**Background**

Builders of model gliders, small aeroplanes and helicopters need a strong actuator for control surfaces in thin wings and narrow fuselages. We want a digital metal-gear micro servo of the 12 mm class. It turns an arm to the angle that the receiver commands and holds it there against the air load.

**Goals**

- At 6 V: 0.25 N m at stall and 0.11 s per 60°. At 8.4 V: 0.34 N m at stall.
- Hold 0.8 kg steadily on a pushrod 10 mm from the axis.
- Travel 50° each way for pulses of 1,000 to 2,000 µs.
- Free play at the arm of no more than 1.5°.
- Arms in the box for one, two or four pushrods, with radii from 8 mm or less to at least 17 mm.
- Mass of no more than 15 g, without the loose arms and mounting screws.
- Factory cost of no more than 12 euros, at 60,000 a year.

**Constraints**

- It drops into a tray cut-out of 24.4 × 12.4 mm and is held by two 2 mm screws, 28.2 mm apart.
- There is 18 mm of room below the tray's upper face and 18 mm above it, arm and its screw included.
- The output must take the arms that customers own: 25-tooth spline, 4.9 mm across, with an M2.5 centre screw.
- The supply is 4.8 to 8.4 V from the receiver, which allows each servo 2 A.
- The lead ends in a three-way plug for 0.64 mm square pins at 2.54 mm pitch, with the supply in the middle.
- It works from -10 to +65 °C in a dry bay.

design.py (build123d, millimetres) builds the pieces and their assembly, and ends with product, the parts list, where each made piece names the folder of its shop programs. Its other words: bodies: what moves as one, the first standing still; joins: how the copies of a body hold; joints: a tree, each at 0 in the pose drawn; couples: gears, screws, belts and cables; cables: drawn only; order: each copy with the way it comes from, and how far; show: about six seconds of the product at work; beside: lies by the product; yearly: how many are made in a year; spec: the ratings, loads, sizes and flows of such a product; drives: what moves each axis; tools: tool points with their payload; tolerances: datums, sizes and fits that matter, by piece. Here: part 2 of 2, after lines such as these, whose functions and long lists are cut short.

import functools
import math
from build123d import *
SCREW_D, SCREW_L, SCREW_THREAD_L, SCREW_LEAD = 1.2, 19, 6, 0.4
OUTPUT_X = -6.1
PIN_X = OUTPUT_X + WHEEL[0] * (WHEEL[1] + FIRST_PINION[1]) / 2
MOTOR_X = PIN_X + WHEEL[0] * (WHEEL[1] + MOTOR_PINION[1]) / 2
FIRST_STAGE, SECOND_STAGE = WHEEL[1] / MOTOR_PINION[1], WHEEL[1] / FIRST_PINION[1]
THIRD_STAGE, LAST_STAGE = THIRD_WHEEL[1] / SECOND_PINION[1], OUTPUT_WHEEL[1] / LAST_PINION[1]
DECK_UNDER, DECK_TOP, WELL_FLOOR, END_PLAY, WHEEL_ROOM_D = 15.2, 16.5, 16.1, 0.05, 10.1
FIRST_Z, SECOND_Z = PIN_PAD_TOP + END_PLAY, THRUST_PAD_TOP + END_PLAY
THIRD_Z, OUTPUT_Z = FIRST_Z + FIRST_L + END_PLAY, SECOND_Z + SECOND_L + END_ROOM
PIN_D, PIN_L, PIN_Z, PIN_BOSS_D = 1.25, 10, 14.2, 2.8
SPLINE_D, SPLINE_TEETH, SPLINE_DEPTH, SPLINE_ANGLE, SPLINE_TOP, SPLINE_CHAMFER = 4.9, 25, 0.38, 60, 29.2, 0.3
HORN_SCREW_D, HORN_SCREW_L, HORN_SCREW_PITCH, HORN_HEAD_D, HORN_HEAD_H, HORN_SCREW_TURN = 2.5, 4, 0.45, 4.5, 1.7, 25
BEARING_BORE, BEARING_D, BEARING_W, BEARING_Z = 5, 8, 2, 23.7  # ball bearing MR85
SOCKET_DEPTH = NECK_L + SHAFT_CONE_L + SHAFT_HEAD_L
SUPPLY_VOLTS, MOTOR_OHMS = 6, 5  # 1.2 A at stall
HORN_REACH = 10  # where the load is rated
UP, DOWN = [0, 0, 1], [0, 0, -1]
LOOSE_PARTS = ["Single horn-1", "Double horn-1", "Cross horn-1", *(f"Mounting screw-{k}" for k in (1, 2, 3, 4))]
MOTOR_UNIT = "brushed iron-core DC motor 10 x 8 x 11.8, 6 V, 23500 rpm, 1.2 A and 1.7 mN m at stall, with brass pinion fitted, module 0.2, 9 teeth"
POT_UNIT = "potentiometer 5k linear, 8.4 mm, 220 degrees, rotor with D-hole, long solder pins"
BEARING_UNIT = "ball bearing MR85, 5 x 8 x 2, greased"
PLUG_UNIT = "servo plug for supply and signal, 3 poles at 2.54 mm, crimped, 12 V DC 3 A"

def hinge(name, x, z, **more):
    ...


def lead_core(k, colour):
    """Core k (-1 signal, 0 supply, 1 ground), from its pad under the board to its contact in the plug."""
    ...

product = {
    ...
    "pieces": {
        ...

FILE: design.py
        "Motor": {"bought": MOTOR_UNIT, "finish": "zinc steel", "material": "steel", "grams": 2.6},
        "Motor rotor": {"bought": MOTOR_UNIT, "finish": "copper", "material": "steel", "grams": 0.9},
        "Motor pinion": {"bought": MOTOR_UNIT, "finish": "brass", "material": "brass C360", "grams": 0.03},
        "Potentiometer": {"bought": POT_UNIT, "finish": "#4f9a55 plastic", "material": "PBT-GF30", "grams": 0.35},
        "Potentiometer rotor": {"bought": POT_UNIT, "finish": "white plastic", "material": "acetal (POM)", "grams": 0.07},
        "Bearing inner ring": {"bought": BEARING_UNIT, "finish": "steel", "material": "bearing steel 100Cr6", "grams": 0.12},
        "Bearing outer ring": {"bought": BEARING_UNIT, "finish": "steel", "material": "bearing steel 100Cr6", "grams": 0.14},
        "Gear pin": {"bought": f"hardened and ground dowel pin {PIN_D} x {PIN_L}, 58 HRC", "finish": "steel", "material": "bearing steel 100Cr6", "grams": 0.1},
        "Horn screw": {"bought": "pan head screw M2.5 x 4, cross recess, JIS B1111, with locking patch", "finish": "blackened steel", "material": "steel", "grams": 0.3,
                       "threads": [{"male": True, "d": HORN_SCREW_D, "pitch": HORN_SCREW_PITCH, "from": [0, 0, 0], "to": [0, 0, -HORN_SCREW_L]}]},
        "Case screw": {"bought": "thread-forming pan head screw 1.2 x 19, cross recess, nickel plated", "finish": "nickel", "material": "steel", "grams": 0.17,
                       "threads": [{"male": True, "d": SCREW_D, "pitch": -SCREW_LEAD, "from": [0, 0, SCREW_THREAD_L - SCREW_L], "to": [0, 0, -SCREW_L]}]},
        "Mounting screw": {"bought": "flanged tapping screw 2 x 8, cross recess, nickel plated", "finish": "nickel", "material": "steel", "grams": 0.25},
        "Plug": {"bought": PLUG_UNIT, "finish": "black plastic", "material": "PA6", "grams": 0.2},
        "Plug contact": {"bought": PLUG_UNIT, "finish": "gold", "material": "phosphor bronze", "grams": 0.06},
    },
    "bodies": {
        "case": ["Middle case-1"],
        "output": ["Output gear-1", "Through shaft-1", "Bearing inner ring-1", "Horn screw-1", "Potentiometer rotor-1"],
        "third gear": ["Third gear-1"],
        "second gear": ["Second gear-1"],
        "first gear": ["Compound gear-1"],
        "rotor": ["Motor rotor-1", "Motor pinion-1"],
    },
    "joins": [
        ["Motor-1", "Middle case-1", "glue"],
        ["Potentiometer-1", "Middle case-1", "glue"],
        ["Control board-1", "Motor-1", "solder"],
        ["Control board-1", "Potentiometer-1", "solder"],
        ["Deck bush-1", "Middle case-1", "press"],
        ["Bearing outer ring-1", "Top cover-1", "press"],
        ["Top label-1", "Top cover-1", "glue"],
        ["Oval label-1", "Middle case-1", "glue"],
        ["Oval label-1", "Bottom cover-1", "glue"],
        ["Insulating pad-1", "Bottom cover-1", "glue"],
        ["Through shaft-1", "Output gear-1", "press"],
        ["Potentiometer rotor-1", "Through shaft-1", "press"],
    ],
    # The knurl bites in every socket that passes the gauge, so the potentiometer follows the output without lost motion
    "tolerances": {"Output gear": {"features": [{"at": [0, 0, SOCKET_DEPTH / 2], "size": "JS11"}]}},
    "joints": [
        # The range is the controller's; the lug meets its stops only at 90 degrees each way
        hinge("output", OUTPUT_X, BEARING_Z, range=[-50, 50]),
        hinge("third gear", PIN_X, THIRD_Z),
        hinge("second gear", OUTPUT_X, SECOND_Z),
        hinge("first gear", PIN_X, FIRST_Z),
        hinge("rotor", MOTOR_X, DECK_UNDER),
    ],
    "couples": [
        {"follows": "third gear", "drive": "output", "ratio": -LAST_STAGE, "between": ["Third gear-1", "Output gear-1"]},
        {"follows": "second gear", "drive": "third gear", "ratio": -THIRD_STAGE, "between": ["Second gear-1", "Third gear-1"]},
        {"follows": "first gear", "drive": "second gear", "ratio": -SECOND_STAGE, "between": ["Compound gear-1", "Second gear-1"]},
        {"follows": "rotor", "drive": "first gear", "ratio": -FIRST_STAGE, "between": ["Motor pinion-1", "Compound gear-1"]},
    ],
    # 1.7 mN m x 249 gives the peak torque at any efficiency over 59 %; the greased train has about 70 %.
    "drives": [{"joint": "output", "by": ["Motor-1", "Motor rotor-1"], "rated": 0.08, "peak": 0.25, "speed": 545, "brake": False}],
    # The load is a pushrod's, which pulls across the axis at a horn's hole 10 mm out; no horn is fitted
    "tools": [{"on": "Output gear-1", "at": [OUTPUT_X + HORN_REACH, 0, SPLINE_TOP], "payload_kg": 0.8}],
    # Motor rail VM: from the receiver, 4.8 to 8.4 V, 1.2 A at stall on 6 V and 1.68 A on 8.4 V; plug (3 A), red and brown cores (28 AWG), pads J1.2 and J1.3.
    # Logic rail: from regulator U2 on the board, 3.3 V, 5 mA, for controller U1 and the potentiometer.
    # Motor: bridge Q1 to Q4 (25 V, 5 A); its two tags are soldered straight into the board at M1.
    # Potentiometer: its three pins are soldered straight into the board at RV1: ground, wiper to U1's analogue input, 3.3 V.
    # Command: a pulse of 1000 to 2000 microseconds on the yellow core, to pad J1.1 and U1's timer input.
    # It has no brake, fuse or stop button: cutting the supply stops it. U1 cuts the drive back in a stall, and off when the board is hot.
    # Before a reversal U1 shorts the motor to a stop through the bridge, which keeps the supply current under 2 A.
    # The lead's cores are glued in the grommet, and their bare ends are soldered through their holes
    "cables": [lead_core(-1, "#f2cf1d plastic"), lead_core(0, "#e23b2a plastic"), lead_core(1, "#6b3a2c plastic")],
    "order": [
        {"put": ["Middle case-1"]},
        {"put": ["Deck bush-1"], "from": UP, "travel": 6},
        {"put": ["Motor-1", "Motor rotor-1", "Motor pinion-1"], "from": DOWN, "travel": 20},
        # The potentiometer comes with its rotor at mid-travel, and is glued on the bush's boss
        {"put": ["Potentiometer-1", "Potentiometer rotor-1"], "from": DOWN, "travel": 19},
        # Pin, bush, bores, thrust faces and all teeth get 0.1 g of synthetic lithium grease with PTFE and rust inhibitor, NLGI 1, as the gears go in
        {"put": ["Gear pin-1"], "from": UP, "travel": 5},
        {"put": ["Compound gear-1"], "from": UP, "travel": 15},
        {"put": ["Second gear-1"], "from": UP, "travel": 19},
        {"put": ["Third gear-1"], "from": UP, "travel": 23},
        {"group": "output", "steps": [{"put": ["Output gear-1"]}, {"put": ["Through shaft-1"], "from": DOWN, "travel": 6}]},
        # With its lug at mid-travel, down on the bush's cone; a flat anvil backs the potentiometer and its rotor through the open case
        {"put": ["@output"], "from": UP, "travel": 34},
        # The bearing is pressed home by its outer ring, and then slides over the journal with the cover
        {"group": "cover", "steps": [{"put": ["Top cover-1"]}, {"put": ["Bearing inner ring-1", "Bearing outer ring-1"], "from": DOWN, "travel": 12}]},
        {"put": ["@cover"], "from": UP, "travel": 56},
        # The motor's rear boss leads the board over the two tags and the three pins, which are soldered from below
        {"put": ["Control board-1"], "from": DOWN, "travel": 26},
        # Plug and grommet come on the lead, which is soldered to the board beforehand
        {"put": ["Plug-1", "Plug contact-1", "Plug contact-2", "Plug contact-3"], "from": UP, "travel": 8},
        {"put": ["Grommet-1"], "from": DOWN, "travel": 28},
        {"group": "base", "steps": [{"put": ["Bottom cover-1"]}, {"put": ["Insulating pad-1"], "from": UP, "travel": 9}]},
        {"put": ["@base"], "from": DOWN, "travel": 40},
        {"put": [f"Case screw-{k}" for k in (1, 4, 2, 3)], "from": DOWN, "travel": 58},
        {"put": ["Top label-1"], "from": UP, "travel": 62},
        {"put": ["Oval label-1"], "from": [1, 0, 0], "travel": 6},
        {"put": ["Horn screw-1"], "from": UP, "travel": 62},
        *[{"put": [name], "from": UP, "travel": 8} for name in LOOSE_PARTS],
    ],
    "show": [{"move": {"output": 50}, "seconds": 1.2}, {"move": {"output": -50}, "seconds": 2}, {"move": {"output": 25}, "seconds": 1.6}, {"move": {"output": 0}, "seconds": 1.2}],
    "beside": LOOSE_PARTS,
    "spec": {"grams": 14, "volts": SUPPLY_VOLTS, "watts": SUPPLY_VOLTS ** 2 / MOTOR_OHMS,
             "loads": [{"joint": "output", "newton_metres": 0.34}, {"on": "Output gear-1", "newtons": 49, "way": [0, 1, 0], "at": [OUTPUT_X, 0, SPLINE_TOP]}]},
}
